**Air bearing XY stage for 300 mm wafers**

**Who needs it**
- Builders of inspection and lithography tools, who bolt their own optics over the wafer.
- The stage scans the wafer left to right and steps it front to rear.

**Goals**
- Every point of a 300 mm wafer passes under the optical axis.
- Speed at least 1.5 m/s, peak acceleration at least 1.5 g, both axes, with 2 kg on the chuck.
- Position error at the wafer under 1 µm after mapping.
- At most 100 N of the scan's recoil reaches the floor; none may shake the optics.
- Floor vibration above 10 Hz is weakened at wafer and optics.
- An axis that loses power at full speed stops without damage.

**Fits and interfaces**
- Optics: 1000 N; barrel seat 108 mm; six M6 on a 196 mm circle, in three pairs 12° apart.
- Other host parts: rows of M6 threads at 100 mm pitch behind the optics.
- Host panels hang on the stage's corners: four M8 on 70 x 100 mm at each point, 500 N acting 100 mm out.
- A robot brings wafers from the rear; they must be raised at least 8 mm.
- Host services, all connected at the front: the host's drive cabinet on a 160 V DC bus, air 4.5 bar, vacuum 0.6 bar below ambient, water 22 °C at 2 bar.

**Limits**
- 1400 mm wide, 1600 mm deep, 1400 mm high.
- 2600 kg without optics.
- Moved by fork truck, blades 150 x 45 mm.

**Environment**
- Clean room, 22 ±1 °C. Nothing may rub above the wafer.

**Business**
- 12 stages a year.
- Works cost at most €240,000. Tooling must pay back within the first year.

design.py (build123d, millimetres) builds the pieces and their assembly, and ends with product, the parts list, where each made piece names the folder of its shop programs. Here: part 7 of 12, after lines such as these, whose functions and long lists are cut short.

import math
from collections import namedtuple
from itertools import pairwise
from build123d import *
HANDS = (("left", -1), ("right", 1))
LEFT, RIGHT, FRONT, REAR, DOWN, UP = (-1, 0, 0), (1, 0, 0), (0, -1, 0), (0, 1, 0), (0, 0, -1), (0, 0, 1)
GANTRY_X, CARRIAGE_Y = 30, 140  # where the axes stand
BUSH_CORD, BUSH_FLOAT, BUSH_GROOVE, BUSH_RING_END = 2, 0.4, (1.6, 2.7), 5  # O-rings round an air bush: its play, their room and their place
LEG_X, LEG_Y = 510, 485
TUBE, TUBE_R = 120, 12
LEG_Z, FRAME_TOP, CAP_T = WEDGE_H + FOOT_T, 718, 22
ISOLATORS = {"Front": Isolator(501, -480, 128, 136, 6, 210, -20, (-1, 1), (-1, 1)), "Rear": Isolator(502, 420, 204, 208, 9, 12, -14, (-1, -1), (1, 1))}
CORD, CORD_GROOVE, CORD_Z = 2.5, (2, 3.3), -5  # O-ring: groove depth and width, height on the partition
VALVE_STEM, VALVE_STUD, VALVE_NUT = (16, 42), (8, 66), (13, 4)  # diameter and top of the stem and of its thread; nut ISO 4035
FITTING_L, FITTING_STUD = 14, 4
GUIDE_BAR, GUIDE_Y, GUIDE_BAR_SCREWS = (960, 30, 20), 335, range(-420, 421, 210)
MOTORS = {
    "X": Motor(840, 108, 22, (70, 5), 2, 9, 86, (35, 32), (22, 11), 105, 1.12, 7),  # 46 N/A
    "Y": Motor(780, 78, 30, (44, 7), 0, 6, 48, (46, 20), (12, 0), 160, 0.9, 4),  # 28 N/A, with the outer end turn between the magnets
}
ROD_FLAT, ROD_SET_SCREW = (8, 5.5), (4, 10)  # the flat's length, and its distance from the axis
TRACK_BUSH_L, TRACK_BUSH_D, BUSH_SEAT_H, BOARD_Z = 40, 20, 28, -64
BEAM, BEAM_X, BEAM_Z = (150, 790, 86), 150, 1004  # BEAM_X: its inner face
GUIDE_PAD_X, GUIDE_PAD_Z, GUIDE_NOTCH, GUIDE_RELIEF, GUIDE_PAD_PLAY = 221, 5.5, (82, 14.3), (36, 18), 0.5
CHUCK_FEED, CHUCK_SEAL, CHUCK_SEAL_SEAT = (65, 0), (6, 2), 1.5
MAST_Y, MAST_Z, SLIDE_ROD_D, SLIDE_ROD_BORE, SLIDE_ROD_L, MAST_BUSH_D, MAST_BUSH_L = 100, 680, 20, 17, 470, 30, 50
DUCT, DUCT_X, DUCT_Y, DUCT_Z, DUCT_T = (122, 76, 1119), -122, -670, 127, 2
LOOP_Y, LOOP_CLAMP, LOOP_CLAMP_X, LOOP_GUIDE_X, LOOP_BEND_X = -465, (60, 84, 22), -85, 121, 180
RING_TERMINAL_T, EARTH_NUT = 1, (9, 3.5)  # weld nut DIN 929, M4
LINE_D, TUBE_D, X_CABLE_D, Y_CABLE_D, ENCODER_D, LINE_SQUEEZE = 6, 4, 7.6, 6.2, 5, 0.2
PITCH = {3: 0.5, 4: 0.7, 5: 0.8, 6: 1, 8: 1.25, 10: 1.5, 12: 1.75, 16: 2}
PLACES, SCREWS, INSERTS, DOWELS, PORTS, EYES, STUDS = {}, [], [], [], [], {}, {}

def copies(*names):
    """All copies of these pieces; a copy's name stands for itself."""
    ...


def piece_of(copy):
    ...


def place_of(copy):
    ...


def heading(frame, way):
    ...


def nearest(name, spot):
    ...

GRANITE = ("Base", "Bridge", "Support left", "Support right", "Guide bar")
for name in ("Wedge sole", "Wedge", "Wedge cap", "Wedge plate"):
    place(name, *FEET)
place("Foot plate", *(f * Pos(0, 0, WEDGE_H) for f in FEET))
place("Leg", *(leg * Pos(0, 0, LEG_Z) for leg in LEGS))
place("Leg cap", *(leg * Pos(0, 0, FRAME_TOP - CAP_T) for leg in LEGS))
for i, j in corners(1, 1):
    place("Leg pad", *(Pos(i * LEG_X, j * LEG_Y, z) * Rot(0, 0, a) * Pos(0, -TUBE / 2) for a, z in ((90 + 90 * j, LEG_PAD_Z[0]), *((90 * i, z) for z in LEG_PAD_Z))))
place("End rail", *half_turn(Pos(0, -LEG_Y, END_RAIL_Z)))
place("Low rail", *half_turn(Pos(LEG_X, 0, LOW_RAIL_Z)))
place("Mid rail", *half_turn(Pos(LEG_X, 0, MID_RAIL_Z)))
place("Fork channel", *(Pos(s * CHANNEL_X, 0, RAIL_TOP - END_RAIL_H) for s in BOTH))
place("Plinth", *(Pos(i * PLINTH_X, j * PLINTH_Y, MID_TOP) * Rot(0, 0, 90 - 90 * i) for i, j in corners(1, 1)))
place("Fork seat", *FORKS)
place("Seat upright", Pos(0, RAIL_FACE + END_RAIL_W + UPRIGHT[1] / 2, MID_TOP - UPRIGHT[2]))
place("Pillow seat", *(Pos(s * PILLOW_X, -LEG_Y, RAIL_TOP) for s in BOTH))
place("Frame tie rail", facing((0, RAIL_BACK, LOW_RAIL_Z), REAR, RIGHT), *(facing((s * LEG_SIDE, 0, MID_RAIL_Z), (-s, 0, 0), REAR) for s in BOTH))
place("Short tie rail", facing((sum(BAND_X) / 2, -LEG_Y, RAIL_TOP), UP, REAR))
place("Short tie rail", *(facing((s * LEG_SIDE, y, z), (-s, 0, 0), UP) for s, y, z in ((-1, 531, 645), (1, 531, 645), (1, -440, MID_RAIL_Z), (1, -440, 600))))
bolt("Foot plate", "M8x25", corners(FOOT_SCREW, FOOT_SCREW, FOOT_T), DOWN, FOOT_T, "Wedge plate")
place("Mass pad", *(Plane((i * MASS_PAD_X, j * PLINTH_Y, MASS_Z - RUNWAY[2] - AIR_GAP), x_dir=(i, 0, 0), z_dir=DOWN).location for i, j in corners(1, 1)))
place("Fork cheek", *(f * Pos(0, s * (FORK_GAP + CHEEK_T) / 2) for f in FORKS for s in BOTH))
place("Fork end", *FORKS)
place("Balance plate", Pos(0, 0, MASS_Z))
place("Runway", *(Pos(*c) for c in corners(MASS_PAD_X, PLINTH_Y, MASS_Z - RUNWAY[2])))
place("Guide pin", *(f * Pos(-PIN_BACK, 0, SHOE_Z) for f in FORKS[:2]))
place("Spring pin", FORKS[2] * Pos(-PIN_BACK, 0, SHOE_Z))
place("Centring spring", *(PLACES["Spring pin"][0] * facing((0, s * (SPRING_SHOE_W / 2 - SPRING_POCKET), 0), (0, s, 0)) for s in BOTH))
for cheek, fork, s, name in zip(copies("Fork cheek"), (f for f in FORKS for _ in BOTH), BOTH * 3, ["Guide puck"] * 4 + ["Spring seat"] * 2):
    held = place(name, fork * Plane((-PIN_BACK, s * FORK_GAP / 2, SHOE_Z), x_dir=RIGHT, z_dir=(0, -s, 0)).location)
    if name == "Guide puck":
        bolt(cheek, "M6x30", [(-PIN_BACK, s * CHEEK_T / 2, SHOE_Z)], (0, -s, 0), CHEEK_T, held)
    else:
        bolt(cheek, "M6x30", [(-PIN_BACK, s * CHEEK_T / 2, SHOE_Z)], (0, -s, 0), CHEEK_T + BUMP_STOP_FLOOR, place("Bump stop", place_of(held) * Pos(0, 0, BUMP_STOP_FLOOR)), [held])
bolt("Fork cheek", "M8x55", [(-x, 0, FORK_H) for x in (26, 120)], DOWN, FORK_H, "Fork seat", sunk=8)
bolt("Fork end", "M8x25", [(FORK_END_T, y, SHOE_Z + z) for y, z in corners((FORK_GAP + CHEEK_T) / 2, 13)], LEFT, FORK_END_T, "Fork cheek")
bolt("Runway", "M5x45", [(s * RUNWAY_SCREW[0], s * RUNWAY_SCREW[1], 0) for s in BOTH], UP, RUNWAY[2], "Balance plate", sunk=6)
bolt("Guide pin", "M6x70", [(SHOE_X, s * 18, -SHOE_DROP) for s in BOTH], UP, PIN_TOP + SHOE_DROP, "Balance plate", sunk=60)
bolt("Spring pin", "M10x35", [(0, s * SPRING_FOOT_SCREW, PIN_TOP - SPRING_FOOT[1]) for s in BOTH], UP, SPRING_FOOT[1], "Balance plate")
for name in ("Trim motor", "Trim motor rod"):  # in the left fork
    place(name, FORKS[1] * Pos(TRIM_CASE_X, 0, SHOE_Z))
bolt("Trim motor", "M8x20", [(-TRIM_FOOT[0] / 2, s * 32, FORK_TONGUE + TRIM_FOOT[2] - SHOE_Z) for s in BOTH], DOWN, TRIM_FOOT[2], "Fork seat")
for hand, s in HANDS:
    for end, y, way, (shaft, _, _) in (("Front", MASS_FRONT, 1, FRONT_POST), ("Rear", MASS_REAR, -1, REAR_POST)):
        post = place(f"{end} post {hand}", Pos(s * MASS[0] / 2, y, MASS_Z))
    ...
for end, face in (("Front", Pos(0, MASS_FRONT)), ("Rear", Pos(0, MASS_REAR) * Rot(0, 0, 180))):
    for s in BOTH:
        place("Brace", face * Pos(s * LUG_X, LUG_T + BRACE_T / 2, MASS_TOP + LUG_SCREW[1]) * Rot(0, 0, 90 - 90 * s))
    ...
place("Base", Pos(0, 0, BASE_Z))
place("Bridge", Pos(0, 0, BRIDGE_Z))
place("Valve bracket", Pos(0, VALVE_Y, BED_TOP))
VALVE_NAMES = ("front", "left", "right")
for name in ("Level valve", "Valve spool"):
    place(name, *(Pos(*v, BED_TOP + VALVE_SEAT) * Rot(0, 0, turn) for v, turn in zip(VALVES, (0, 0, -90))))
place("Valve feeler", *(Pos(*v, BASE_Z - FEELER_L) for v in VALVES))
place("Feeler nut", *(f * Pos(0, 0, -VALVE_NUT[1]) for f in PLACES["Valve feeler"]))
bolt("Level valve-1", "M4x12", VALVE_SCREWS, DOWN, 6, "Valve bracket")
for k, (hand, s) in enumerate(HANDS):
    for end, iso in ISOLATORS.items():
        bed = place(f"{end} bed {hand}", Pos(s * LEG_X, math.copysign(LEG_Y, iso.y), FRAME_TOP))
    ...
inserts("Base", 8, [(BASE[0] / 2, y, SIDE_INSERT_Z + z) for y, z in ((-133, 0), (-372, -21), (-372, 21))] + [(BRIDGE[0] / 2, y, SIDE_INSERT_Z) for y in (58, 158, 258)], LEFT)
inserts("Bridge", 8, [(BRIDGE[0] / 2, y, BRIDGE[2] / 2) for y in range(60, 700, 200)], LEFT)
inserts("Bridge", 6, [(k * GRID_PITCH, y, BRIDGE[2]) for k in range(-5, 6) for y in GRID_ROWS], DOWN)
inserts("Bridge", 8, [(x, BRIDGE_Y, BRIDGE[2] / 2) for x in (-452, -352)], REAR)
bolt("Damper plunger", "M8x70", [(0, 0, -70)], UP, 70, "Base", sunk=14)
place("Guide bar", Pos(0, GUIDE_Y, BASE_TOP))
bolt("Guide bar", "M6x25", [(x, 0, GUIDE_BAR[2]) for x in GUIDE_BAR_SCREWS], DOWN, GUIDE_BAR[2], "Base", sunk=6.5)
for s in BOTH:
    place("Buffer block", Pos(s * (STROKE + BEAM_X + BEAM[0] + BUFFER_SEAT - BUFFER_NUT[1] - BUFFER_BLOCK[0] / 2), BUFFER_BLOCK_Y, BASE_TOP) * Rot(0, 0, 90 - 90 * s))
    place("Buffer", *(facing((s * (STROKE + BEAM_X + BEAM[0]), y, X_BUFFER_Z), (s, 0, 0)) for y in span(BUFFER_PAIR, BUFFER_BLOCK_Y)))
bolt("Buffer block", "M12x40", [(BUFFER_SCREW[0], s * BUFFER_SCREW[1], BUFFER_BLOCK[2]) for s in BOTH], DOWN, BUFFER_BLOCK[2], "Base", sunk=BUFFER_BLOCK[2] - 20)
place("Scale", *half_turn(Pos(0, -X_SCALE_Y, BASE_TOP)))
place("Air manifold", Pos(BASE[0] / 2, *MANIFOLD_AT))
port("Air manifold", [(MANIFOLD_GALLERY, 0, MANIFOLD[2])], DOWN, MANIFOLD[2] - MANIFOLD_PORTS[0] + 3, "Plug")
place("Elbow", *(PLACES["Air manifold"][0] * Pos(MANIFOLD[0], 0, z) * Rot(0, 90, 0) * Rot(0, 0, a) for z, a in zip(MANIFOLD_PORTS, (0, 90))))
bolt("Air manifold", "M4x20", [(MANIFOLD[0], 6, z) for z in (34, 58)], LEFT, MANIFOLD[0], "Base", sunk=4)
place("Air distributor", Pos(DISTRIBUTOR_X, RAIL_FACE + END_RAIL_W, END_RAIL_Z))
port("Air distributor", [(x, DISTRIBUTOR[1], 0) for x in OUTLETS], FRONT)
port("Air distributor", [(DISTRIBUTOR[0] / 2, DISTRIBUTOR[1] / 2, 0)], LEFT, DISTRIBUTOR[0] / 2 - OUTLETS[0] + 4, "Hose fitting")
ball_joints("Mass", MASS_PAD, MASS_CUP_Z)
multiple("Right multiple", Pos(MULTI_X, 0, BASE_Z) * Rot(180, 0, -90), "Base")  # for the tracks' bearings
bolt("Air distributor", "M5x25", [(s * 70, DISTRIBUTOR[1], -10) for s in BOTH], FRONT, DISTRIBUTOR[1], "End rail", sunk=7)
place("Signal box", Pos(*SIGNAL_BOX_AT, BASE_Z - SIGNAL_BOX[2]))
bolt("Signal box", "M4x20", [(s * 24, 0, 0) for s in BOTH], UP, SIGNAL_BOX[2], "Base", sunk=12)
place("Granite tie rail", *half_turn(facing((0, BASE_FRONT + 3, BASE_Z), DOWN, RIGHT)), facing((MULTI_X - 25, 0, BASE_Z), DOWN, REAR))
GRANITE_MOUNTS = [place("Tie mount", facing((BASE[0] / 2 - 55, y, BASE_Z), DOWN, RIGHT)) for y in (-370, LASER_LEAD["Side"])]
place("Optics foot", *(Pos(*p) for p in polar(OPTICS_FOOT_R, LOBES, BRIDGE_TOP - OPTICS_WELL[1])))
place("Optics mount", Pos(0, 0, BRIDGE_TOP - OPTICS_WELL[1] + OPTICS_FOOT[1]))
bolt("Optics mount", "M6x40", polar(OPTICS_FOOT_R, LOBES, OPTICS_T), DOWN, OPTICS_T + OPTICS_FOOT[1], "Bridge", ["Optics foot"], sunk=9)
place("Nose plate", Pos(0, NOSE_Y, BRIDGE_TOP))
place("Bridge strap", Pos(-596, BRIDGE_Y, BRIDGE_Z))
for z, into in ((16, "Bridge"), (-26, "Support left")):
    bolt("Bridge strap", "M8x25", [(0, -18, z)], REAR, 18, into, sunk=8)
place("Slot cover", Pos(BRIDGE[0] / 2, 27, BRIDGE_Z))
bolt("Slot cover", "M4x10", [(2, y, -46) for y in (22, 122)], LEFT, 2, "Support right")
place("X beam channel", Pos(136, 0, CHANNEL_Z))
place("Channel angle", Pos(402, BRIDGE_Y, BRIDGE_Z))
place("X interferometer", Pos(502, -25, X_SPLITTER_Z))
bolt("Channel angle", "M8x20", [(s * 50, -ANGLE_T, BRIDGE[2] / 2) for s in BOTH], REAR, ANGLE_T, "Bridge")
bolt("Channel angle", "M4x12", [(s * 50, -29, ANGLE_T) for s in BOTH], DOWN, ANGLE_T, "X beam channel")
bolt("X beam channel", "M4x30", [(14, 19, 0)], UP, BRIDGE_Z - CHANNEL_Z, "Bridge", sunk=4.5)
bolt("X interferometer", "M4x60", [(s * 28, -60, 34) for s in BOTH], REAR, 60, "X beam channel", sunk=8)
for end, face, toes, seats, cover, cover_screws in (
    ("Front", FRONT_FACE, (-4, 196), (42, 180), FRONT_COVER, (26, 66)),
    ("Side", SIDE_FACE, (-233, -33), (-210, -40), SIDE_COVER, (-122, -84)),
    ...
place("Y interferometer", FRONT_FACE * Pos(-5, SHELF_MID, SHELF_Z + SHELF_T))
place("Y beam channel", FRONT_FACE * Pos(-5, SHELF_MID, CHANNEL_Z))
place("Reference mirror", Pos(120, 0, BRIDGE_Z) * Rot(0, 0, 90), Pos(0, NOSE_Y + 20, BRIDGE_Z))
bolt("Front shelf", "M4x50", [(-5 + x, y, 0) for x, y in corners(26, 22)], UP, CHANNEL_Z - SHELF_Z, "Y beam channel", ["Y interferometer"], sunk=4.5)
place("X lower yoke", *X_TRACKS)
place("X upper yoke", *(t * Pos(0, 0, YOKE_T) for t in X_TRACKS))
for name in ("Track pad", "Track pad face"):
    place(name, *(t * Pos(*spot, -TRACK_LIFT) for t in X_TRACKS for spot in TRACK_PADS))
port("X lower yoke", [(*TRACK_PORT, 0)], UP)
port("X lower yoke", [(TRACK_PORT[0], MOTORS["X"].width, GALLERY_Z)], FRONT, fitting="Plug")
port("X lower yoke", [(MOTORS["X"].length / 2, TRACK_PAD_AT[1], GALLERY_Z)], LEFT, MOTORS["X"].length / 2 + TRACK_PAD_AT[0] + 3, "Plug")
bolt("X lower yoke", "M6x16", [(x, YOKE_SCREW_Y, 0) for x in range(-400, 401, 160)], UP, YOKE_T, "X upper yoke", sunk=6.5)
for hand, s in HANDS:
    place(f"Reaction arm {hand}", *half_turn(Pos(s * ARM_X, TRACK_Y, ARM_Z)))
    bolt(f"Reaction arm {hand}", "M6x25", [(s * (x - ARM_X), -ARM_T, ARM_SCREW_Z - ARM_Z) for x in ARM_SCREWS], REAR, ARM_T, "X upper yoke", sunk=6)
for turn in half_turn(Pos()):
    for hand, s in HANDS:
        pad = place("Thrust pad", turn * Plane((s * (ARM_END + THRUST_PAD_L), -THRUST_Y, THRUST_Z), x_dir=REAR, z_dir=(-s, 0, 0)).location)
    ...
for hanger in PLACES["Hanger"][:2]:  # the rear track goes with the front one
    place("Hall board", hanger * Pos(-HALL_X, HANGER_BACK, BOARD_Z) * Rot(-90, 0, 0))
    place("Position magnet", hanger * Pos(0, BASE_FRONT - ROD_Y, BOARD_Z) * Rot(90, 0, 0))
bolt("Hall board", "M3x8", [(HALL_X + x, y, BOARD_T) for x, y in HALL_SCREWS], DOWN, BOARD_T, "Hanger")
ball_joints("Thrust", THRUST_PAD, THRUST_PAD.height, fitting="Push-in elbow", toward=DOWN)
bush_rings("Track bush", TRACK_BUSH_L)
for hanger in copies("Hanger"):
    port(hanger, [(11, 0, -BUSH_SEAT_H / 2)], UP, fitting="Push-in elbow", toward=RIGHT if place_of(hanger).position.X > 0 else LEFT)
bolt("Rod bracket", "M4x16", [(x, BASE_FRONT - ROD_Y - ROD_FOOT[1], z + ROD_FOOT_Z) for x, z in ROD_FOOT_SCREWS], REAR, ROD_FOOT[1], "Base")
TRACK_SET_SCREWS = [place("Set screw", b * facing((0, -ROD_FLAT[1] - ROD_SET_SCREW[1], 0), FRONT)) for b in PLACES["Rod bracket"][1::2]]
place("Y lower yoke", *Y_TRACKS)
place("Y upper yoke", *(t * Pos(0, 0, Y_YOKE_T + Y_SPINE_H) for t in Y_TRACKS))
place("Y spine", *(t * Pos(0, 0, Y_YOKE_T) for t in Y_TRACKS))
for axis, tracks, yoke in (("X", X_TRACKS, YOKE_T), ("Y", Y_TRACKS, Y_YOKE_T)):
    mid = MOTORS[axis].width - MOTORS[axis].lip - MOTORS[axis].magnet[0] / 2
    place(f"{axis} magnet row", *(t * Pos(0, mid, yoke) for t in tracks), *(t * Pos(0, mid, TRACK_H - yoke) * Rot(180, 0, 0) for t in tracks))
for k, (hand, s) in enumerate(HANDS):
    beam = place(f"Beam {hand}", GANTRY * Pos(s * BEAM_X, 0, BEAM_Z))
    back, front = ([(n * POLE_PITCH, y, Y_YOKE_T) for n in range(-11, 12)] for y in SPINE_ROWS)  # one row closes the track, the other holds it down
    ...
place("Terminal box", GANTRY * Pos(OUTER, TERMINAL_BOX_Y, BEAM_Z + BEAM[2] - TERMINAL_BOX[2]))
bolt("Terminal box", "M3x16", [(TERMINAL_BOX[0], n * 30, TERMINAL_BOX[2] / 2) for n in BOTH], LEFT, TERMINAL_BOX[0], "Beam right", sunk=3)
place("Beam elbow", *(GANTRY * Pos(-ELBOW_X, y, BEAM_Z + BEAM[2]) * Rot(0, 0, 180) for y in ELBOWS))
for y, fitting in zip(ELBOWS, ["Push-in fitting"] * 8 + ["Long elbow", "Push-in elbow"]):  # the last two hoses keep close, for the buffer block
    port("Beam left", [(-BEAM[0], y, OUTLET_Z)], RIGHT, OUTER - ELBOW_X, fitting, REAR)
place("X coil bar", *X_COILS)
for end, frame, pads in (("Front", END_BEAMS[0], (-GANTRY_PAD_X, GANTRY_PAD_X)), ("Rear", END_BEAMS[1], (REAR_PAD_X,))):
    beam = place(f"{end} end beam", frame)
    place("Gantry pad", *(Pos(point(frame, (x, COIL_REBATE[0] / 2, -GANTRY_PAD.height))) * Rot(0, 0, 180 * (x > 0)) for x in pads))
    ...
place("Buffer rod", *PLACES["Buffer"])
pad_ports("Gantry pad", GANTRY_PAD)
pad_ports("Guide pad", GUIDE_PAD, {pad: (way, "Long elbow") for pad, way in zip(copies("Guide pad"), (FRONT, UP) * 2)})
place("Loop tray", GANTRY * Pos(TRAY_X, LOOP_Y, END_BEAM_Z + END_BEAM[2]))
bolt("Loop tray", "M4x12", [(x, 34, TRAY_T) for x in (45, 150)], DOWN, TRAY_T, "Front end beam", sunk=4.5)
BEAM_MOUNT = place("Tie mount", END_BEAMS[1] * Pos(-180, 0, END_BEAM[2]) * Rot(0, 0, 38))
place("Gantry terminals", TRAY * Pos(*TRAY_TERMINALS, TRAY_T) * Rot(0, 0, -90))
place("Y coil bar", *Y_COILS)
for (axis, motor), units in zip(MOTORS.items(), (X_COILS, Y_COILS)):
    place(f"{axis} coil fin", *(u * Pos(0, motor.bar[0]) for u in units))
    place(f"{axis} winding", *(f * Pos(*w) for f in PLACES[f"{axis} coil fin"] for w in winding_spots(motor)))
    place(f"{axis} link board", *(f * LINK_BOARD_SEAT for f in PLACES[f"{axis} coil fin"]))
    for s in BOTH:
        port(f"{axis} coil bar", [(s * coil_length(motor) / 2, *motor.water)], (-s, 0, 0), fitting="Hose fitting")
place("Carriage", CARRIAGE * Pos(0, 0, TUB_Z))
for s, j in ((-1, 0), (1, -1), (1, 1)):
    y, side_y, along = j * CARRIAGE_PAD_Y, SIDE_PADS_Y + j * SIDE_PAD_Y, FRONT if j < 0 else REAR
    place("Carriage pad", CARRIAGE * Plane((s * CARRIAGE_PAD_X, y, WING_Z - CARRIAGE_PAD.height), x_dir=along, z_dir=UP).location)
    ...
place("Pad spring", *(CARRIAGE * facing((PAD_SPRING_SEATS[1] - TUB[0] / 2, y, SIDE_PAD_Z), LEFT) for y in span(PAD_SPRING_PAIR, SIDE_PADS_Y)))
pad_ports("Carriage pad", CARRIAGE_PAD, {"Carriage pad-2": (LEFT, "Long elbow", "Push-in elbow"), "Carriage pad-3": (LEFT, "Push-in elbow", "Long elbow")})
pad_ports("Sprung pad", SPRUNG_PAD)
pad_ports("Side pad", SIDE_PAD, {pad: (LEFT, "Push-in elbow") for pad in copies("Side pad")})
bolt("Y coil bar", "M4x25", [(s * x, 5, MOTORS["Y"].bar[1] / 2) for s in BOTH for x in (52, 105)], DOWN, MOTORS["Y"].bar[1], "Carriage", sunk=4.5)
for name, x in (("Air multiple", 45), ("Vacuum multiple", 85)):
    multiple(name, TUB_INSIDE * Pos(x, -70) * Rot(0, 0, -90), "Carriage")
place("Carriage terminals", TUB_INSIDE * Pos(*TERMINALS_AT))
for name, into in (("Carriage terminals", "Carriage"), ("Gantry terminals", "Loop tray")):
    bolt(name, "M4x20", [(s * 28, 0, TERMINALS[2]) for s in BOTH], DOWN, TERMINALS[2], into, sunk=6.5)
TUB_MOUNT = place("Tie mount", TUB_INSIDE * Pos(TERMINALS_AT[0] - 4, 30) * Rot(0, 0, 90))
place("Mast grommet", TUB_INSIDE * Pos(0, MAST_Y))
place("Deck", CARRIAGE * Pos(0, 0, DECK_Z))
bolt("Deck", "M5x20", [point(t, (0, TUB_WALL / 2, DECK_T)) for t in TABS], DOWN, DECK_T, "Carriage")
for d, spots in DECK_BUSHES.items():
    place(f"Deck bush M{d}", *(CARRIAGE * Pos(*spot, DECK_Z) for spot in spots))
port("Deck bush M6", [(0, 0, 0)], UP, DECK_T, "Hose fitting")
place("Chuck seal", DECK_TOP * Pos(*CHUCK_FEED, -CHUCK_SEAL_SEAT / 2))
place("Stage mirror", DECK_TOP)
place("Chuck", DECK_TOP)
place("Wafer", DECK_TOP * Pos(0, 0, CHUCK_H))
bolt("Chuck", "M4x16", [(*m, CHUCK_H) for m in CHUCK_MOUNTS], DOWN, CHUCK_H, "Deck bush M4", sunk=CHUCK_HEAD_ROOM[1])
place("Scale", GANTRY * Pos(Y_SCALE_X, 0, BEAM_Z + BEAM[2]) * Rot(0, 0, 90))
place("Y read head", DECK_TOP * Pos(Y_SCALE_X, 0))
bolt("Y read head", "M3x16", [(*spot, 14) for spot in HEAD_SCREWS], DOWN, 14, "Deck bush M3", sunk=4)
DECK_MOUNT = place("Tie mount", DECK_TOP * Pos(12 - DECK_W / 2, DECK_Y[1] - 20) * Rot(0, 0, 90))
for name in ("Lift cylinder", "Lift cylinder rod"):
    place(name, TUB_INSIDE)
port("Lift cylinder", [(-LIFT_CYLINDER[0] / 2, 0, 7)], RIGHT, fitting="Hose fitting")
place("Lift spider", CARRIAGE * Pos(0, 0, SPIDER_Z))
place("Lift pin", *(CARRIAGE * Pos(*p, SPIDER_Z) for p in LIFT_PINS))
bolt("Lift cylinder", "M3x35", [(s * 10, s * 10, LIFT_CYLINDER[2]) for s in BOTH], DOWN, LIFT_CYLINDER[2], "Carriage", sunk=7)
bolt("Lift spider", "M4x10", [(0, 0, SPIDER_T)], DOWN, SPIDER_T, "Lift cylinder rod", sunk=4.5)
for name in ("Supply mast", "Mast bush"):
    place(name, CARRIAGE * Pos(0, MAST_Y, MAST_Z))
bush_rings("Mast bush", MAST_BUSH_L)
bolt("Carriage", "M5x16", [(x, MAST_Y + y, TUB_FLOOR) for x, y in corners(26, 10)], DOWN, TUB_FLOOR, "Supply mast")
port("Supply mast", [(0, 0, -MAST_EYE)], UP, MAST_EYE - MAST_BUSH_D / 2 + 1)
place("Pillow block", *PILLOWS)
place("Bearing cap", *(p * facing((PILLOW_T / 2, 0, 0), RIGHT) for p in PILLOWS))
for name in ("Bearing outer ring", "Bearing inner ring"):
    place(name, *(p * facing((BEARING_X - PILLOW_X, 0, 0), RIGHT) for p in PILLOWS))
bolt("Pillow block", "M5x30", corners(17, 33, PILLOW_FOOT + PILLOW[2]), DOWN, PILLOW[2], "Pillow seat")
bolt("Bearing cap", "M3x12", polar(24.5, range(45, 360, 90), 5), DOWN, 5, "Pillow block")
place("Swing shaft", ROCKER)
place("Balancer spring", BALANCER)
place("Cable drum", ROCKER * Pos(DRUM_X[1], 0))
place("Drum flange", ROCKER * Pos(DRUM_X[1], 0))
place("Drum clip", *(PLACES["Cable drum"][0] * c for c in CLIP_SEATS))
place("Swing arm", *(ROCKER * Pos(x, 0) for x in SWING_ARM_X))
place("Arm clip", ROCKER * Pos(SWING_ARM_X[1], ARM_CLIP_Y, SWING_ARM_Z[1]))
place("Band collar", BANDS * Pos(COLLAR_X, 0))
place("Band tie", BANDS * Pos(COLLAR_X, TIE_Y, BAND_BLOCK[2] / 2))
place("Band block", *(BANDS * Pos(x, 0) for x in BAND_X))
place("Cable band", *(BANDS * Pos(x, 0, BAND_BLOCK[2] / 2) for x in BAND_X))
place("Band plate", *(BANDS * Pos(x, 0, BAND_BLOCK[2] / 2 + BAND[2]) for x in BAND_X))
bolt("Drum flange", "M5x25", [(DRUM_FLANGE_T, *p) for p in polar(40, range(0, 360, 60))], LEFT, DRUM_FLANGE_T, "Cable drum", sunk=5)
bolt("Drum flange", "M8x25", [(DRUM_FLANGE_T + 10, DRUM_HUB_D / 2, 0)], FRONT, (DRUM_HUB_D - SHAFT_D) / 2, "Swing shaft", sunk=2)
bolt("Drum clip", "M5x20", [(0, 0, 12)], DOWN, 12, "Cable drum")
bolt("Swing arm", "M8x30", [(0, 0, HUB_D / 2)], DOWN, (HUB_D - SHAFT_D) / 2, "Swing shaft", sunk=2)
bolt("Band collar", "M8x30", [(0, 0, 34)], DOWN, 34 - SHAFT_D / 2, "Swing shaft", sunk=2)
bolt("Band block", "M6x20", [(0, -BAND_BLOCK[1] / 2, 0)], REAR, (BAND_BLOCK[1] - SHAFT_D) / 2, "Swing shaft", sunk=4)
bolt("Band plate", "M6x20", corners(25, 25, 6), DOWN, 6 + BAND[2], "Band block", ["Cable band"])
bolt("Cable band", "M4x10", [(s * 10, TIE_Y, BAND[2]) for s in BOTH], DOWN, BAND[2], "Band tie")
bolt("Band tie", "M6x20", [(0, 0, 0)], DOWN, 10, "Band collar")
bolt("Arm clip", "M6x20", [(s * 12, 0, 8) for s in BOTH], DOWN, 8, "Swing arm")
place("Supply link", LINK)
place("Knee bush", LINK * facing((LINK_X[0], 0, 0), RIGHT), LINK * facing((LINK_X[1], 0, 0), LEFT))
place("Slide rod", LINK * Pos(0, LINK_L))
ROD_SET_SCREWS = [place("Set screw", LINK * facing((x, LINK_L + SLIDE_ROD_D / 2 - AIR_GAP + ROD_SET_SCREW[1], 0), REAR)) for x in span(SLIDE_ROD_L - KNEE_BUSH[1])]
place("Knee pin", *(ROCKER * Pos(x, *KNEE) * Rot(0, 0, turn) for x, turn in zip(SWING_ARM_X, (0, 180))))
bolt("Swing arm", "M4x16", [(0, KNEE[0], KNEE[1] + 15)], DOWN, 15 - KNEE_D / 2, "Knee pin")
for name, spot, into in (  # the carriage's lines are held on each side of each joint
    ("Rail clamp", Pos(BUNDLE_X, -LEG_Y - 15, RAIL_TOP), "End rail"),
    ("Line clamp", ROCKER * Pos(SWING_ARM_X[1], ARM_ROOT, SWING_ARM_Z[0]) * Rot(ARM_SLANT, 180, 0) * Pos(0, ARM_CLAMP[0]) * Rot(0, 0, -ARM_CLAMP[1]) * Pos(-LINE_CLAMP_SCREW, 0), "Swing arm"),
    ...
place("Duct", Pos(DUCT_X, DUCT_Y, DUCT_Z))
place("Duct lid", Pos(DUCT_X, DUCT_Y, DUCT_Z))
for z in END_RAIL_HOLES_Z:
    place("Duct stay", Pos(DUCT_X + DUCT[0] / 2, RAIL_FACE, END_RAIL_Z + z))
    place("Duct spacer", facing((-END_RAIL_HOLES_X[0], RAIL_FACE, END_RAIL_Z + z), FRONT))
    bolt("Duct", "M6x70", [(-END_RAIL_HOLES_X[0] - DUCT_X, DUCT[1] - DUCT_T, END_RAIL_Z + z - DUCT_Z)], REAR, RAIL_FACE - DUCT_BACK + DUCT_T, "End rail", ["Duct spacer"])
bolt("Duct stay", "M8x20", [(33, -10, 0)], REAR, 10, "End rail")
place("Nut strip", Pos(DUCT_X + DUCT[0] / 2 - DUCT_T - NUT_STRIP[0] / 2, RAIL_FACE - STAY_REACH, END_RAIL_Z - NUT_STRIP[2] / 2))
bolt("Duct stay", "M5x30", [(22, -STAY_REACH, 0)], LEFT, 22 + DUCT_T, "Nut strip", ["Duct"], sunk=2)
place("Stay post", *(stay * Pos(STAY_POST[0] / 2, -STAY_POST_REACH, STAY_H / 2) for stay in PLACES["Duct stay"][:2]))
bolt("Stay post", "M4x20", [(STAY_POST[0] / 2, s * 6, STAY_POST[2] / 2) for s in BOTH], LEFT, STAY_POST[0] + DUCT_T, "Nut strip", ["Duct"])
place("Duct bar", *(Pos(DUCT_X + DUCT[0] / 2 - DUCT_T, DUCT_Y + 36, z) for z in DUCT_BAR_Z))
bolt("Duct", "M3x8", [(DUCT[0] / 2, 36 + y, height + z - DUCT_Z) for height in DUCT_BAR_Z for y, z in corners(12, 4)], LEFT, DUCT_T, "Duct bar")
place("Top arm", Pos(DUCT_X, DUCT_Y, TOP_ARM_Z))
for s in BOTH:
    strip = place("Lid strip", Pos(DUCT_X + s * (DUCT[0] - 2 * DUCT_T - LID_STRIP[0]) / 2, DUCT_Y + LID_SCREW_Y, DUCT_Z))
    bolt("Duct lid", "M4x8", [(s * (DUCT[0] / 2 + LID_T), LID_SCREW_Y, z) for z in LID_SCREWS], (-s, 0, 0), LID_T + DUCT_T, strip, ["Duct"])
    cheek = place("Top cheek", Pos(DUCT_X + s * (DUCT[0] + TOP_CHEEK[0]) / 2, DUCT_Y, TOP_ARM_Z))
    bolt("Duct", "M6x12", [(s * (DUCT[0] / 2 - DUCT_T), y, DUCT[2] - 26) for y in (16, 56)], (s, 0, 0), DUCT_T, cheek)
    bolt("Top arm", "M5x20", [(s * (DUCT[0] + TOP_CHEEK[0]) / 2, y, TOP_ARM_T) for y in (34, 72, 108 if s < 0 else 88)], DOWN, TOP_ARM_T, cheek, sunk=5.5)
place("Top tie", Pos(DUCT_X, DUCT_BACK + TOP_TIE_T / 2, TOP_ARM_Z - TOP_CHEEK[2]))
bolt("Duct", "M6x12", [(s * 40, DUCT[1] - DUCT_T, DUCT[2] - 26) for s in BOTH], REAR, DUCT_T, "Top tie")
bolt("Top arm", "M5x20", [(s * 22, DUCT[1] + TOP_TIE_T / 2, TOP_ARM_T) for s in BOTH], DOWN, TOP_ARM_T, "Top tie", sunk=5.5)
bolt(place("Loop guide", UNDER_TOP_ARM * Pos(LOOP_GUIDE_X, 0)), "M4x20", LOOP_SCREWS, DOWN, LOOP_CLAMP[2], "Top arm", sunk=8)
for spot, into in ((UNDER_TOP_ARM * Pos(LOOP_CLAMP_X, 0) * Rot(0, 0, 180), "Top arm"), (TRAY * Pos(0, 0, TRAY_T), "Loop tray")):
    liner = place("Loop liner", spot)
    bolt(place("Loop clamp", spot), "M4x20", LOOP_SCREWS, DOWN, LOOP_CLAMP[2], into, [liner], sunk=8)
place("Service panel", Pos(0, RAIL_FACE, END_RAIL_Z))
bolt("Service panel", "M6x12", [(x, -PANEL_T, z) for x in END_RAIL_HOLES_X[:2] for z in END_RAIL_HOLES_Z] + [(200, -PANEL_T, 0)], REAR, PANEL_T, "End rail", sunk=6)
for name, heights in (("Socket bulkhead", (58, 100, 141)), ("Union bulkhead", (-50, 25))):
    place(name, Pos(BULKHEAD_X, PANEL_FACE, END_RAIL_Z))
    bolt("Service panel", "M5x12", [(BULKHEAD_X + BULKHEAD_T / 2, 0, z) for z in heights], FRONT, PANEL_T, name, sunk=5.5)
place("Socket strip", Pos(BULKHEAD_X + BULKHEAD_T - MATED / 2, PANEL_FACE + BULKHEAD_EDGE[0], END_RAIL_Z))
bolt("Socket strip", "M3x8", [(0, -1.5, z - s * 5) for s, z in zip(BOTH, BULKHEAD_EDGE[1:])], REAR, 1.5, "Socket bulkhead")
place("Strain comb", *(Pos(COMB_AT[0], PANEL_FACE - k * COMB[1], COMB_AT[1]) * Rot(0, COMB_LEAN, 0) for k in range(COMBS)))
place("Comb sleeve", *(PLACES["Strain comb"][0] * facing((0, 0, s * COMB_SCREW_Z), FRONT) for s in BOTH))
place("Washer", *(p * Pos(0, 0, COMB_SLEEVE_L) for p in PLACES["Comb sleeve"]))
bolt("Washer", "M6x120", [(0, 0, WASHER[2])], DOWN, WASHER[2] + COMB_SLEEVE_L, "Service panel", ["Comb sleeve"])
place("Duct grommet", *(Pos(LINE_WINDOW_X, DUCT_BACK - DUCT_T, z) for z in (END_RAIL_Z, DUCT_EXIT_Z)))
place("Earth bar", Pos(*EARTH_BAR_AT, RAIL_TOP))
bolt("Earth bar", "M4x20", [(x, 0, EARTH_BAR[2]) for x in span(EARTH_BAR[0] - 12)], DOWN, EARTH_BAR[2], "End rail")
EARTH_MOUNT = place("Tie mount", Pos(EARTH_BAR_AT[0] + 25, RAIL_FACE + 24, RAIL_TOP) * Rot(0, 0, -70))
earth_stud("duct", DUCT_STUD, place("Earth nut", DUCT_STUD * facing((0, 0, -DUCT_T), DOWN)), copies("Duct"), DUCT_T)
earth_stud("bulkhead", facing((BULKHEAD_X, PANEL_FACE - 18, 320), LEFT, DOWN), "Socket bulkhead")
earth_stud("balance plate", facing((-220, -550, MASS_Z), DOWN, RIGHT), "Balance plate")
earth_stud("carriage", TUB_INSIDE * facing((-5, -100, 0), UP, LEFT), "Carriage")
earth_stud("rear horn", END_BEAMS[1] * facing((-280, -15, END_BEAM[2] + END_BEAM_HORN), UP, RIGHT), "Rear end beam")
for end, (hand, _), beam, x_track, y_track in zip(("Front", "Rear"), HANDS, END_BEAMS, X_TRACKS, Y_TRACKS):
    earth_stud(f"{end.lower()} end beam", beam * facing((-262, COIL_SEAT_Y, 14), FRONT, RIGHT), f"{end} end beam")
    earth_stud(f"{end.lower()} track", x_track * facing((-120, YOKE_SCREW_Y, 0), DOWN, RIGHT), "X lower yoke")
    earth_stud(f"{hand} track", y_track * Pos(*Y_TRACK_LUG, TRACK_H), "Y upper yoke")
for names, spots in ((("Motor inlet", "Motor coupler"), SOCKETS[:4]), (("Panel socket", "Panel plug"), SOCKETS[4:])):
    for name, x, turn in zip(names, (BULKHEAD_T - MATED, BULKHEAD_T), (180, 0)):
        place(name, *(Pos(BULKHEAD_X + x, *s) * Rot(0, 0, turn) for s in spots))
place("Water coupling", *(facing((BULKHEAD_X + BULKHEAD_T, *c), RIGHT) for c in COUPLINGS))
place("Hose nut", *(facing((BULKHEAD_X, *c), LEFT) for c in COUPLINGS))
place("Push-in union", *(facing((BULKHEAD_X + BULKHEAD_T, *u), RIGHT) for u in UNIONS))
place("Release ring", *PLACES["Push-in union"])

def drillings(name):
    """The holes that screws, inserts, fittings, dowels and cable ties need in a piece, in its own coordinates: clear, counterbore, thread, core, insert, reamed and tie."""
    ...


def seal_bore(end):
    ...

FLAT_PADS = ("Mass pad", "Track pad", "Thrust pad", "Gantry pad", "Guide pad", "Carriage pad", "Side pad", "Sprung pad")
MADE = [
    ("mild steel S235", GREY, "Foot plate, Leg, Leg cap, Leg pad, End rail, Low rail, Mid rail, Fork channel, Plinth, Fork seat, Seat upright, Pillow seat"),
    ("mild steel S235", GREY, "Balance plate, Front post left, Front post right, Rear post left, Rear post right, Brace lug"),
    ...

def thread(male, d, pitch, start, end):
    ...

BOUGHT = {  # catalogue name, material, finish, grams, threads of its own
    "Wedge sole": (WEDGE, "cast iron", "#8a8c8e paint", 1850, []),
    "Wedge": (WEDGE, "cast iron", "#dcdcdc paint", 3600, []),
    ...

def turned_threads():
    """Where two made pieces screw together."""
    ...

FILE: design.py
def piece_list():
    pieces = {name: {"folder": name.lower().replace(" ", "_"), "material": material, "finish": finish} for material, finish, names in MADE for name in names.split(", ")}
    for name, (unit, material, finish, grams, threads) in BOUGHT.items():
        screwed = [thread(False, h.d, PITCH[h.d], h.at, Vector(h.at) + Vector(h.way) * h.depth) for h in drillings(name) if h.kind == "thread"]
        pieces[name] = {"bought": unit, "material": material, "finish": finish, "grams": grams, "threads": threads + screwed}
    pieces.update({name: {"bought": name.replace("Screw", "ISO4762"), "material": "stainless steel 304", "finish": "stainless steel"} for name in PLACES if name.startswith("Screw")})
    pieces.update({name: {"bought": "BEARING 6004"} for name in ("Bearing outer ring", "Bearing inner ring")})
    pieces.update({name: {"bought": name.replace("Dowel", "ISO2338")} for name in PLACES if name.startswith("Dowel")})
    pieces["Feeler nut"] = {"bought": f"ISO4035 M{VALVE_STUD[0]}", "material": "stainless steel 304", "finish": "stainless steel"}
    pieces["Plug"] = {"bought": "ISO4026 M5x5", "material": "stainless steel 304", "finish": "stainless steel"}
    pieces["Set screw"] = {"bought": "ISO4026 M{}x{}".format(*ROD_SET_SCREW), "material": "stainless steel 304", "finish": "stainless steel"}
    pieces.update({f"{end} partition seal": {"bought": f"ORING {seal_bore(end)}x{CORD}", "material": "rubber NBR"} for end in ISOLATORS})
    pieces.update({f"{name} bush ring": {"bought": f"ORING {d - 2 * BUSH_CORD}x{BUSH_CORD}", "material": "rubber NBR"} for name, d in (("Track", TRACK_BUSH_D), ("Mast", MAST_BUSH_D))})
    pieces["Chuck seal"] = {"bought": "ORING {}x{}".format(*CHUCK_SEAL), "material": "rubber FKM"}
    for name, threads in turned_threads().items():
        pieces[name]["threads"] = threads
    pieces["Earth nut"]["threads"] = [thread(False, 4, PITCH[4], (0, 0, 0), (0, 0, EARTH_NUT[1]))]
    pieces["Wafer"]["prop"] = True
    return pieces


# ======== What moves as one, and what is joined


def named(text):
    return copies(*text.split(", "))


def at_end(text, side):
    """The copies at the front (-1) or at the rear (1)."""
    return [c for c in named(text) if place_of(c).position.Y * side > 0]


def at_side(text, side):
    """The copies left (-1) or right (1) of the gantry's middle."""
    return [c for c in named(text) if (place_of(c).position.X - GANTRY_X) * side > 0]


TRACK = "X lower yoke, X upper yoke, X magnet row, Track pad, Track pad face, Reaction arm left, Reaction arm right, Hanger, Track bush, Track bush ring, Hall board"
THRUST = "Thrust pad, Thrust pad face, Thrust stud, Thrust cup, Disc springs, Thrust sleeve, Sleeve lock"  # they tilt and give a little on their track
BUFFERS = [f"{axis} buffer {n}" for axis, count in (("x", 4), ("y", 2)) for n in range(1, count + 1)]


def body_list():
    bodies = {
        "frame": named("Leg"),
        "balance mass": named("Balance plate, Runway, Guide pin, Spring pin, Front post left, Front post right, Rear post left, Rear post right, Thrust plate, Brace, Brace lug, Trim motor rod"),
        "granite": copies(*GRANITE)
        + named("Front piston, Rear piston, Damper plunger, Buffer block, Buffer-1, Buffer-2, Buffer-3, Buffer-4, Scale-1, Scale-2, Air manifold, Elbow-9, Elbow-10, Signal box")
        + named("Front piston plate, Rear piston plate, Granite tie rail, Right multiple, Position magnet, Reference mirror")
        + named("Optics foot, Optics mount, Nose plate, Bridge strap, Slot cover, X beam channel, Y beam channel, Channel angle, X interferometer, Y interferometer")
        + named("Front gusset, Side gusset, Front shelf, Side shelf, Front laser cover, Side laser cover, Laser head, Rod bracket, Track rod")
        + TRACK_SET_SCREWS + GRANITE_MOUNTS + [i.copy for i in INSERTS],
        "front track": at_end(TRACK, -1) + at_end(THRUST, -1),
        "rear track": at_end(TRACK, 1) + at_end(THRUST, 1),
        "gantry": named("Beam left, Beam right, Front end beam, Rear end beam, Gantry pad, Guide pad, Y lower yoke, Y upper yoke, Y spine, Y magnet row, X coil bar, X coil fin, X winding, X link board")
        + named("Hose comb, Hose clamp, Terminal box, Beam elbow, Buffer-5, Buffer-6, X read head, Scale-3, Loop tray, Loop clamp-2, Loop liner-2")
        + named("Gantry pad face, Guide pad face, Guide pivot, Guide stud, Gantry terminals") + [BEAM_MOUNT],
        "carriage": named("Carriage, Carriage pad, Side pad, Y coil bar, Y coil fin, Y winding, Deck, Stage mirror, Chuck, Y read head, Lift cylinder, Supply mast, Mast bush")
        + named("Y link board, Air multiple, Vacuum multiple, Carriage terminals, Mast grommet, Chuck seal, Line clamp-3") + [TUB_MOUNT, DECK_MOUNT]
        + named("Carriage pad face, Side pad face, Mast bush ring, Deck bush M3, Deck bush M4, Deck bush M6")
        + named("Sprung pad, Sprung pad face, Pad spring"),  # the pad gives by some tenths on its springs
        "lifter": named("Lift cylinder rod, Lift spider, Lift pin"),
        "wafer": copies("Wafer"),
        "rocker": named("Swing shaft, Bearing inner ring, Cable drum, Drum flange, Drum clip, Swing arm, Arm clip, Band collar, Band tie, Band block, Cable band, Band plate, Knee pin, Line clamp-1"),
        "link": named("Supply link, Knee bush, Slide rod, Line clamp-2") + ROD_SET_SCREWS,
        **{buffer: [rod] for buffer, rod in zip(BUFFERS, copies("Buffer rod"))},
        **{f"{where} spool": parts for where, *parts in zip(VALVE_NAMES, *map(copies, ("Valve spool", "Feeler nut", "Valve feeler")))},
    }
    hosts = {s.copy: [*s.through, s.into][0] for s in SCREWS} | {p.copy: p.tight for p in DOWELS} | {p.copy: p.host for p in PORTS}
    return {name: members + [copy for copy, host in hosts.items() if host in members] for name, members in bodies.items()}


def join_list():
    def each(text, to, how):
        return [[c, nearest(to, place_of(c).position), how] for c in named(text)]

    joins = each("Foot plate, Leg cap, Leg pad", "Leg", "weld")  # the frame: MAG fillet and flare welds
    joins += [[rail, leg, "weld"] for rail in named("End rail, Low rail, Mid rail") for leg in copies("Leg") if (place_of(rail).position - place_of(leg).position).length < LEG_X + TUBE]
    joins += [[channel, rail, "weld"] for channel in copies("Fork channel") for rail in copies("End rail")]
    joins += each("Plinth, Fork seat-1, Fork seat-2", "Mid rail", "weld") + each("Seat upright, Pillow seat", "End rail", "weld") + each("Fork seat-3", "Seat upright", "weld")
    joins += [[i.copy, i.host, "glue"] for i in INSERTS] + each("Lid strip, Earth nut", "Duct", "weld")
    joins += each("Scale-1, Scale-2", "Base", "glue") + each("Scale-3", "Y upper yoke", "glue") + each("Nose plate", "Bridge", "glue") + each("Stage mirror", "Deck", "glue")
    joins += each("Deck bush M3, Deck bush M4, Deck bush M6", "Deck", "glue") + each("Reference mirror", "Bridge", "glue")
    joins += [join for pad in FLAT_PADS for join in each(f"{pad} face", pad, "glue")] + each("Mass cup", "Mass pad", "glue") + each("Thrust cup", "Thrust pad", "glue")
    joins += each("Gantry pad-1, Gantry pad-2", "Front end beam", "glue") + each("Gantry pad-3", "Rear end beam", "glue") + each("Carriage pad, Side pad", "Carriage", "glue")
    joins += [[pivot, beam, "press"] for pivot, beam in zip(copies("Guide pivot"), named("Beam left, Beam right"))]
    joins += [[row, yoke, "glue"] for row, yoke in zip(named("X magnet row, Y magnet row"), named("X lower yoke, X upper yoke, Y lower yoke, Y upper yoke"))]
    for axis in MOTORS:
        joins += each(f"{axis} winding", f"{axis} link board", "solder") + each(f"{axis} winding", f"{axis} coil fin", "overmould")  # potted under vacuum
        joins += each(f"{axis} link board, {axis} coil bar", f"{axis} coil fin", "glue")
    for end in ISOLATORS:
        joins += [["Base-1", c, "rests"] for c in copies(f"{end} piston")]
    joins += [[p.copy, p.tight, "press"] for p in DOWELS]
    joins += each("Frame tie rail-1, Short tie rail-1", "End rail", "weld") + each("Frame tie rail-2, Frame tie rail-3", "Mid rail", "weld") + each("Short tie rail", "Leg", "weld")[1:]
    joins += each("Granite tie rail", "Base", "glue") + [[mount, host, "glue"] for mount, host in zip(copies("Tie mount"), named("Base, Base, Rear end beam, Carriage, Deck, End rail-1"))]
    joins += each("Duct grommet", "Duct", "snap")
    joins += each("Knee bush", "Supply link", "press") + each("Lift pin", "Lift spider", "press") + each("Bearing inner ring", "Swing shaft", "press")
    joins += each("Track bush ring", "Hanger", "press") + each("Mast bush ring", "Supply mast", "press")  # squeezed by a fifth; an air bush has no drag to shift it
    joins += each("Position magnet", "Base", "glue") + each("Mast grommet", "Carriage", "glue")
    return joins + each("Release ring", "Push-in union", "press")  # captive in the union as bought, and pushed in to free the tube


# ======== Order of assembly

SCREW_TRAVEL = {s.copy: s.length + s.sunk + 1 for s in SCREWS} | {p.copy: FITTING_L for p in PORTS}


def put(what, way=UP, own=False, travel=200):
    """Steps for these pieces or copies, which come from way; own: way is in each copy's coordinates."""
    steps = {}
    for copy in named(what) if isinstance(what, str) else what:
        along = heading(place_of(copy), way) if own else way
        steps.setdefault((piece_of(copy), tuple(round(v, 6) + 0.0 for v in along)), []).append(copy)
    return [{"put": members, "from": list(along), "travel": SCREW_TRAVEL.get(members[0], travel)} for (_, along), members in steps.items()]


def singly(what, way=UP, own=False, travel=200):
    return [step for copy in named(what) for step in put([copy], way, own, travel)]


def unit(members, way=UP, travel=100):
    return [{"put": list(members), "from": list(way), "travel": travel}]


def units(text, way):
    """Bought units of several pieces, each from way in its own coordinates."""
    return [step for parts in zip(*map(copies, text.split(", "))) for step in unit(parts, [round(v, 6) + 0.0 for v in heading(place_of(parts[0]), way)])]


def faced_pads(text, way, own=False, travel=200):
    """Each pad gets its face on the bench, and is ground and lapped with it when the glue has set."""
    ways = ((pad, [round(v, 6) + 0.0 for v in heading(place_of(pad), way)] if own else way) for pad in named(text))
    return [step for pad, along in ways for step in group(pad.lower(), along, put(pad), put(pad.replace("-", " face-"), DOWN, own=True), travel=travel)]


def ringed_bush(name, k):
    rings = copies(f"{name} ring")[2 * k - 2 : 2 * k]
    return group(f"{name.lower()} {k}", RIGHT, put(f"{name}-{k}"), put(rings[:1], LEFT), put(rings[1:], RIGHT))


def group(name, way, *stages, travel=600):
    return [{"group": name, "steps": sum(stages, [])}, {"put": [f"@{name}"], "from": list(way), "travel": travel}]


def fastened(steps):
    """Adds each insert, fitting and screw as soon as all that it joins is there. Gives the steps and the copies in them."""
    done, there, groups = [], set(), {}
    by_hand = {c for step in steps for c in step.get("put", ())}
    for step in steps:
        if "group" in step:
            inner, groups["@" + step["group"]] = fastened(step["steps"])
            done.append({"group": step["group"], "steps": inner})
            continue
        there.update(*(groups.get(c, [c]) for c in step["put"]))
        potted = sorted((i.copy for i in INSERTS + PORTS if i.host in step["put"]), key=lambda c: piece_of(c) == "Long elbow")  # it reaches over its neighbour
        due = [s.copy for s in SCREWS if s.copy not in there and s.copy not in by_hand and there.issuperset([*s.through, s.into])]
        done += [step, *put(potted + due, own=True)]
        there.update(due)
    return done, there


def order_list():
    """Each harness names its step; deck, covers, loop clamps and lid close over the lines. The wafer comes only in use"""
    ends = (("front", -1), ("rear", 1))
    frame = group(
        "frame", UP,
        put("End rail"), put("Fork channel", DOWN), put("Seat upright", REAR), put("Pillow seat, Fork seat-3"),
        put(at_side("Leg", -1), LEFT), put(at_side("Leg", 1), RIGHT), put("Foot plate", DOWN), put("Leg cap"),
        put("Low rail, Mid rail", RIGHT, own=True), put("Leg pad", FRONT, own=True), put("Plinth, Fork seat-1, Fork seat-2"),
        put("Frame tie rail, Short tie rail", own=True, travel=40),
    )
    steps = sum((unit(parts) for parts in zip(*map(copies, ("Wedge sole", "Wedge", "Wedge cap", "Wedge plate")))), []) + frame
    for screw in (s for s in SCREWS if piece_of(s.into) == "Wedge plate"):  # these go in past the rails
        out = (screw.face - place_of(screw.into).position) * 0.2
        steps.append({"put": [screw.copy], "path": [[0, 0, screw.length + 1], [out.X, out.Y, 0], [0, 0, FRAME_TOP]]})
    steps += put(f"Earth bar, {EARTH_MOUNT}, Rail clamp")
    steps += group("distributor", UP, put("Air distributor"))
    steps.append({"put": [s.copy for s in SCREWS if s.through == copies("Air distributor")], "path": [[0, 60, 0], [0, 0, FRAME_TOP]]})
    steps += group(
        "linkage", UP,
        put("Swing shaft"), group("drum", RIGHT, put("Cable drum"), put("Drum flange", RIGHT), put("Drum clip", own=True)),
        put("Swing arm-1, Balancer spring", LEFT), put("Swing arm-2, Band collar", RIGHT), singly("Band block", RIGHT), put("Arm clip, Band tie, Cable band, Band plate", own=True),
        group(
            "link", UP,
            put("Supply link"), put("Knee bush", DOWN, own=True), group("mast", UP, put("Supply mast"), ringed_bush("Mast bush", 1), put("Line clamp-3", FRONT)),
            put("Slide rod", RIGHT), put([*ROD_SET_SCREWS, "Line clamp-2"], own=True),
        ),
        put("Knee pin", LEFT, own=True), put("Line clamp-1", own=True, travel=20), put("Pillow block", RIGHT, own=True),
        unit(named("Bearing outer ring-1, Bearing inner ring-1"), RIGHT), unit(named("Bearing outer ring-2, Bearing inner ring-2"), LEFT), put("Bearing cap", own=True),
    )
    steps[-1] = {"put": ["@linkage"], "path": [[0, 0, 25], [0, -140, 0], [0, 0, 900]]}
    steps += units("Mass stud, Mass cup", DOWN) + faced_pads("Mass pad", UP)
    steps += put("Fork cheek, Spring seat, Bump stop")
    steps += group("balance plate", UP, put("Balance plate"), put("Runway, Guide pin, Spring pin", DOWN), put("Dowel 10x30", DOWN, own=True))
    steps += put(at_side("Guide puck", -1), LEFT) + put(at_side("Guide puck", 1), RIGHT) + put("Centring spring", FRONT) + put("Fork end", RIGHT, own=True)
    steps += unit(named("Trim motor, Trim motor rod"), RIGHT)
    steps.append({"put": [s.copy for s in SCREWS if s.through == copies("Trim motor")], "path": [[0, 0, 70], [0, -120, 0], [-300, 0, 0]]})
    steps += put("Front bed left, Front bed right, Rear bed left, Rear bed right")
    for end in ISOLATORS:
        steps += put(f"{end} isolator body")
        for k in (1, 2):
            steps += group(f"{end.lower()} partition {k}", UP, put(f"{end} partition-{k}"), put(f"{end} partition seal-{k}", DOWN))
            steps += group(f"{end.lower()} piston {k}", UP, put(f"{end} piston plate-{k}, {end} membrane-{k}, {end} piston-{k}"))
        steps += put(f"{end} clamp ring")
    valves = [unit(parts) for parts in zip(copies("Level valve"), copies("Valve spool"))]
    steps += put(named("Throttle, Elbow")[:-2], own=True) + put("Rest post, Rest cap, Damper, Valve spacer") + valves[1] + valves[2]
    steps += group("front valve", FRONT, put("Valve bracket"), valves[0], put("Valve bar left, Valve bar right")) + put("Feeler nut, Valve feeler")
    steps += group("base", UP, put("Base"), put(named("Damper plunger, Signal box, Granite tie rail, Right multiple") + GRANITE_MOUNTS, DOWN), put("Position magnet", own=True))
    steps += put("Guide bar, Scale-1, Scale-2, Buffer block") + units("Buffer, Buffer rod", UP)[:4]
    steps += put("Air manifold", RIGHT) + put("Elbow-9, Elbow-10", own=True) + put("Rod bracket", FRONT, own=True)

    def coil_unit(axis, name, pick, side, way):
        windings, board, fin, bar = (pick(f"{axis} {what}", side) for what in ("winding", "link board", "coil fin", "coil bar"))
        return group(name, way, put(windings), put(board, DOWN, own=True), put(fin), put(bar, FRONT, own=True))

    def y_track(k):
        upper = group(f"upper yoke {k}", UP, put(f"Y upper yoke-{k}"), put(f"Y magnet row-{k + 2}", DOWN))
        return group(f"y track {k}", UP, put(f"Y lower yoke-{k}, Y magnet row-{k}, Y spine-{k}"), upper)

    y_buffers = units("Buffer, Buffer rod", DOWN)[4:]
    carriage_steps = group(  # it slides in from the front, its fins in the closed tracks
        "carriage", FRONT,
        put("Carriage"), put("Pad spring", LEFT), faced_pads("Side pad, Sprung pad, Carriage pad", DOWN, own=True), *(coil_unit("Y", f"{hand} coil", at_side, s, UP) for hand, s in HANDS),
        unit(named("Lift cylinder, Lift cylinder rod")), put(f"Air multiple, Vacuum multiple, Carriage terminals, {TUB_MOUNT}, Mast grommet, Lift spider, Lift pin"), travel=BEAM[1],
    )
    steps += faced_pads("Guide pad-1, Guide pad-3", UP)  # laid against the guide bar, on strips that are pulled out later
    steps += group(
        "gantry", UP,
        put("Beam left"), put("Rear end beam", REAR), put("Beam right", RIGHT), put("Guide pivot", REAR, travel=GUIDE_NOTCH[0] + 40), y_track(1), y_track(2),
        y_buffers[1:], put("X read head-2", FRONT), coil_unit("X", "rear coil", at_end, 1, REAR), carriage_steps,
        put("Front end beam", FRONT), y_buffers[:1], faced_pads("Gantry pad", DOWN), put("X read head-1", REAR), coil_unit("X", "front coil", at_end, -1, FRONT),
        put("Hose comb, Terminal box", RIGHT, own=True), put(f"Beam elbow, Loop tray, Gantry terminals, {BEAM_MOUNT}"), put("Hose clamp", RIGHT, own=True),
    )
    steps[-1] = {"put": ["@gantry"], "path": [[0, (GUIDE_BAR[1] - GUIDE_RELIEF[0]) / 2 + 0.2, 0], [0, 0, 600]]}  # set down, then pushed back until its pivots seat in the front pads
    steps += faced_pads("Guide pad-2, Guide pad-4", LEFT, own=True) + put("Guide stud", REAR) + put("Scale-3")
    steps += group("deck", UP, put("Deck, Deck bush M3, Deck bush M4, Deck bush M6")) + put(f"{DECK_MOUNT}, Y read head, Stage mirror, Chuck seal, Chuck, Wafer")
    for end, s in ends:
        steps += group(
            f"{end} track", (0, s, 0),
            put(at_end("X upper yoke", s)), put(at_end("X magnet row", s)[1:], DOWN),
            group(f"{end} lower yoke", DOWN, put(at_end("X lower yoke", s)), put(at_end("X magnet row", s)[:1])),
            put(at_end("Reaction arm left, Reaction arm right", s), (0, s, 0)), faced_pads(", ".join(at_end("Track pad", s)), DOWN),
        )
    steps += put("Thrust sleeve, Disc springs", DOWN, own=True) + units("Thrust stud, Thrust cup", DOWN) + faced_pads("Thrust pad", DOWN, own=True)
    for k, hanger in enumerate(copies("Hanger"), 1):
        steps += group(f"hanger {k}", FRONT if k < 3 else REAR, put(hanger), ringed_bush("Track bush", k), put(copies("Hall board")[k - 1 : k], own=True))
    for hand, s in HANDS:
        steps += put(at_side("Track rod", s) + named(f"Front post {hand}, Rear post {hand}") + at_side("Thrust plate", s), (s, 0, 0))
    steps += put(TRACK_SET_SCREWS + copies("Sleeve lock"), own=True, travel=20) + put("Brace lug", own=True) + put("Brace") + put("Support left, Support right")
    steps += group("bridge", UP, put("Bridge"), put("Nose plate, Channel angle", FRONT), put("X beam channel, X interferometer, Reference mirror", DOWN))
    steps += put("Optics foot, Optics mount") + put("Bridge strap", FRONT) + put("Slot cover", RIGHT) + put("Front gusset, Side gusset", FRONT, own=True)
    steps += group("front shelf", UP, put("Front shelf, Y interferometer, Y beam channel")) + put("Side shelf, Laser head, Front laser cover, Side laser cover")
    steps += put("Duct stay", FRONT) + group("duct", FRONT, put("Duct"), put("Lid strip", FRONT), put("Earth nut", FRONT), put("Duct grommet", REAR))
    steps += singly("Nut strip, Duct bar", travel=DUCT[2]) + put("Stay post", RIGHT) + singly("Duct spacer", LEFT) + put("Top cheek, Top tie")
    steps += group("top arm", UP, put("Top arm"), put("Loop guide", DOWN))
    steps += group(
        "service panel", FRONT,
        put("Service panel"), put("Socket bulkhead, Union bulkhead, Socket strip", FRONT),
    )
    steps += singly("Strain comb", FRONT) + put("Comb sleeve", FRONT) + put("Washer", FRONT)
    steps += put("Motor inlet, Panel socket", LEFT, travel=40) + put("Motor coupler, Panel plug, Water coupling", RIGHT) + put("Hose nut", LEFT, travel=40)
    steps += units("Push-in union, Release ring", UP)
    for name in ("Loop liner", "Loop clamp"):  # each over its band; the lower ones come in over the laser cover
        steps += [*put(f"{name}-1", DOWN, travel=40), {"put": [f"{name}-2"], "path": [[0, 0, 15], [LOOP_CLAMP[0], 0, 0], [0, 0, 60], [0, -300, 0]]}]
    steps += put("Duct lid", FRONT)
    return fastened(steps)[0]


# ======== Cables and hoses
# A route is a line and its way from end to end. Between two stops stand the points by which the fitter leads it, and the run's cover, free length and manner where these are prescribed.

Stop = namedtuple("Stop", "name host words spot way off", defaults=(Vector(),))  # an end, with the spot where its free line begins; or a hold, with the bundle's side of it
Cable = namedtuple("Cable", "kind d cores", defaults=((),))  # or a hose; without a kind, its cores are single wires

AIR, GREY_AIR, WATER = (Cable(f"{colour} PU hose 6x4", LINE_D) for colour in ("black", "grey", "blue"))
TUBE_4, CLEAR_TUBE, BLUE_TUBE = (Cable(f"{colour} PU hose 4x2.5", TUBE_D) for colour in ("black", "clear", "blue"))
CORE_COLOURS = "white brown green yellow grey pink blue red black violet grey-pink red-blue".split()  # DIN 47100
M8_COLOURS = {1: "brown", 2: "white", 3: "blue", 4: "black"}  # IEC 61076-2-104
MOTOR_POLES = {"U": "brown", "V": "black", "W": "grey", "T1": "white", "T2": "violet", "PE": "green-yellow"}  # in the order of the terminals' poles, and of a link board's pads
INLET_PINS = {"U": (1, 6), "V": (2, 7), "W": (3, 8), "T1": (5,), "T2": (9,), "PE": (4,)}
ENCODER_NETS = {"0V": 0.2, "+5V": 0.2, **dict.fromkeys(("SIN+", "SIN-", "COS+", "COS-", "REF+", "REF-", "LIMIT P", "LIMIT Q"), 0.02)}  # with their amps, pin by pin and pair by pair
LIFT_NETS = {"+5V": 0.02, "UP": 0.01, "0V": 0.02, "DOWN": 0.01}
LASER_NETS = {"+24V": (1, 0.65), "0V": (3, 0.65), "DATA+": (2, 0.05), "DATA-": (4, 0.05)}  # with the pin of the M8 plug
HALL_NETS = {"GND": (3, 0.025), "OUT": (4, 0.001), "+5V": (1, 0.025)}  # in the order of the board's plug
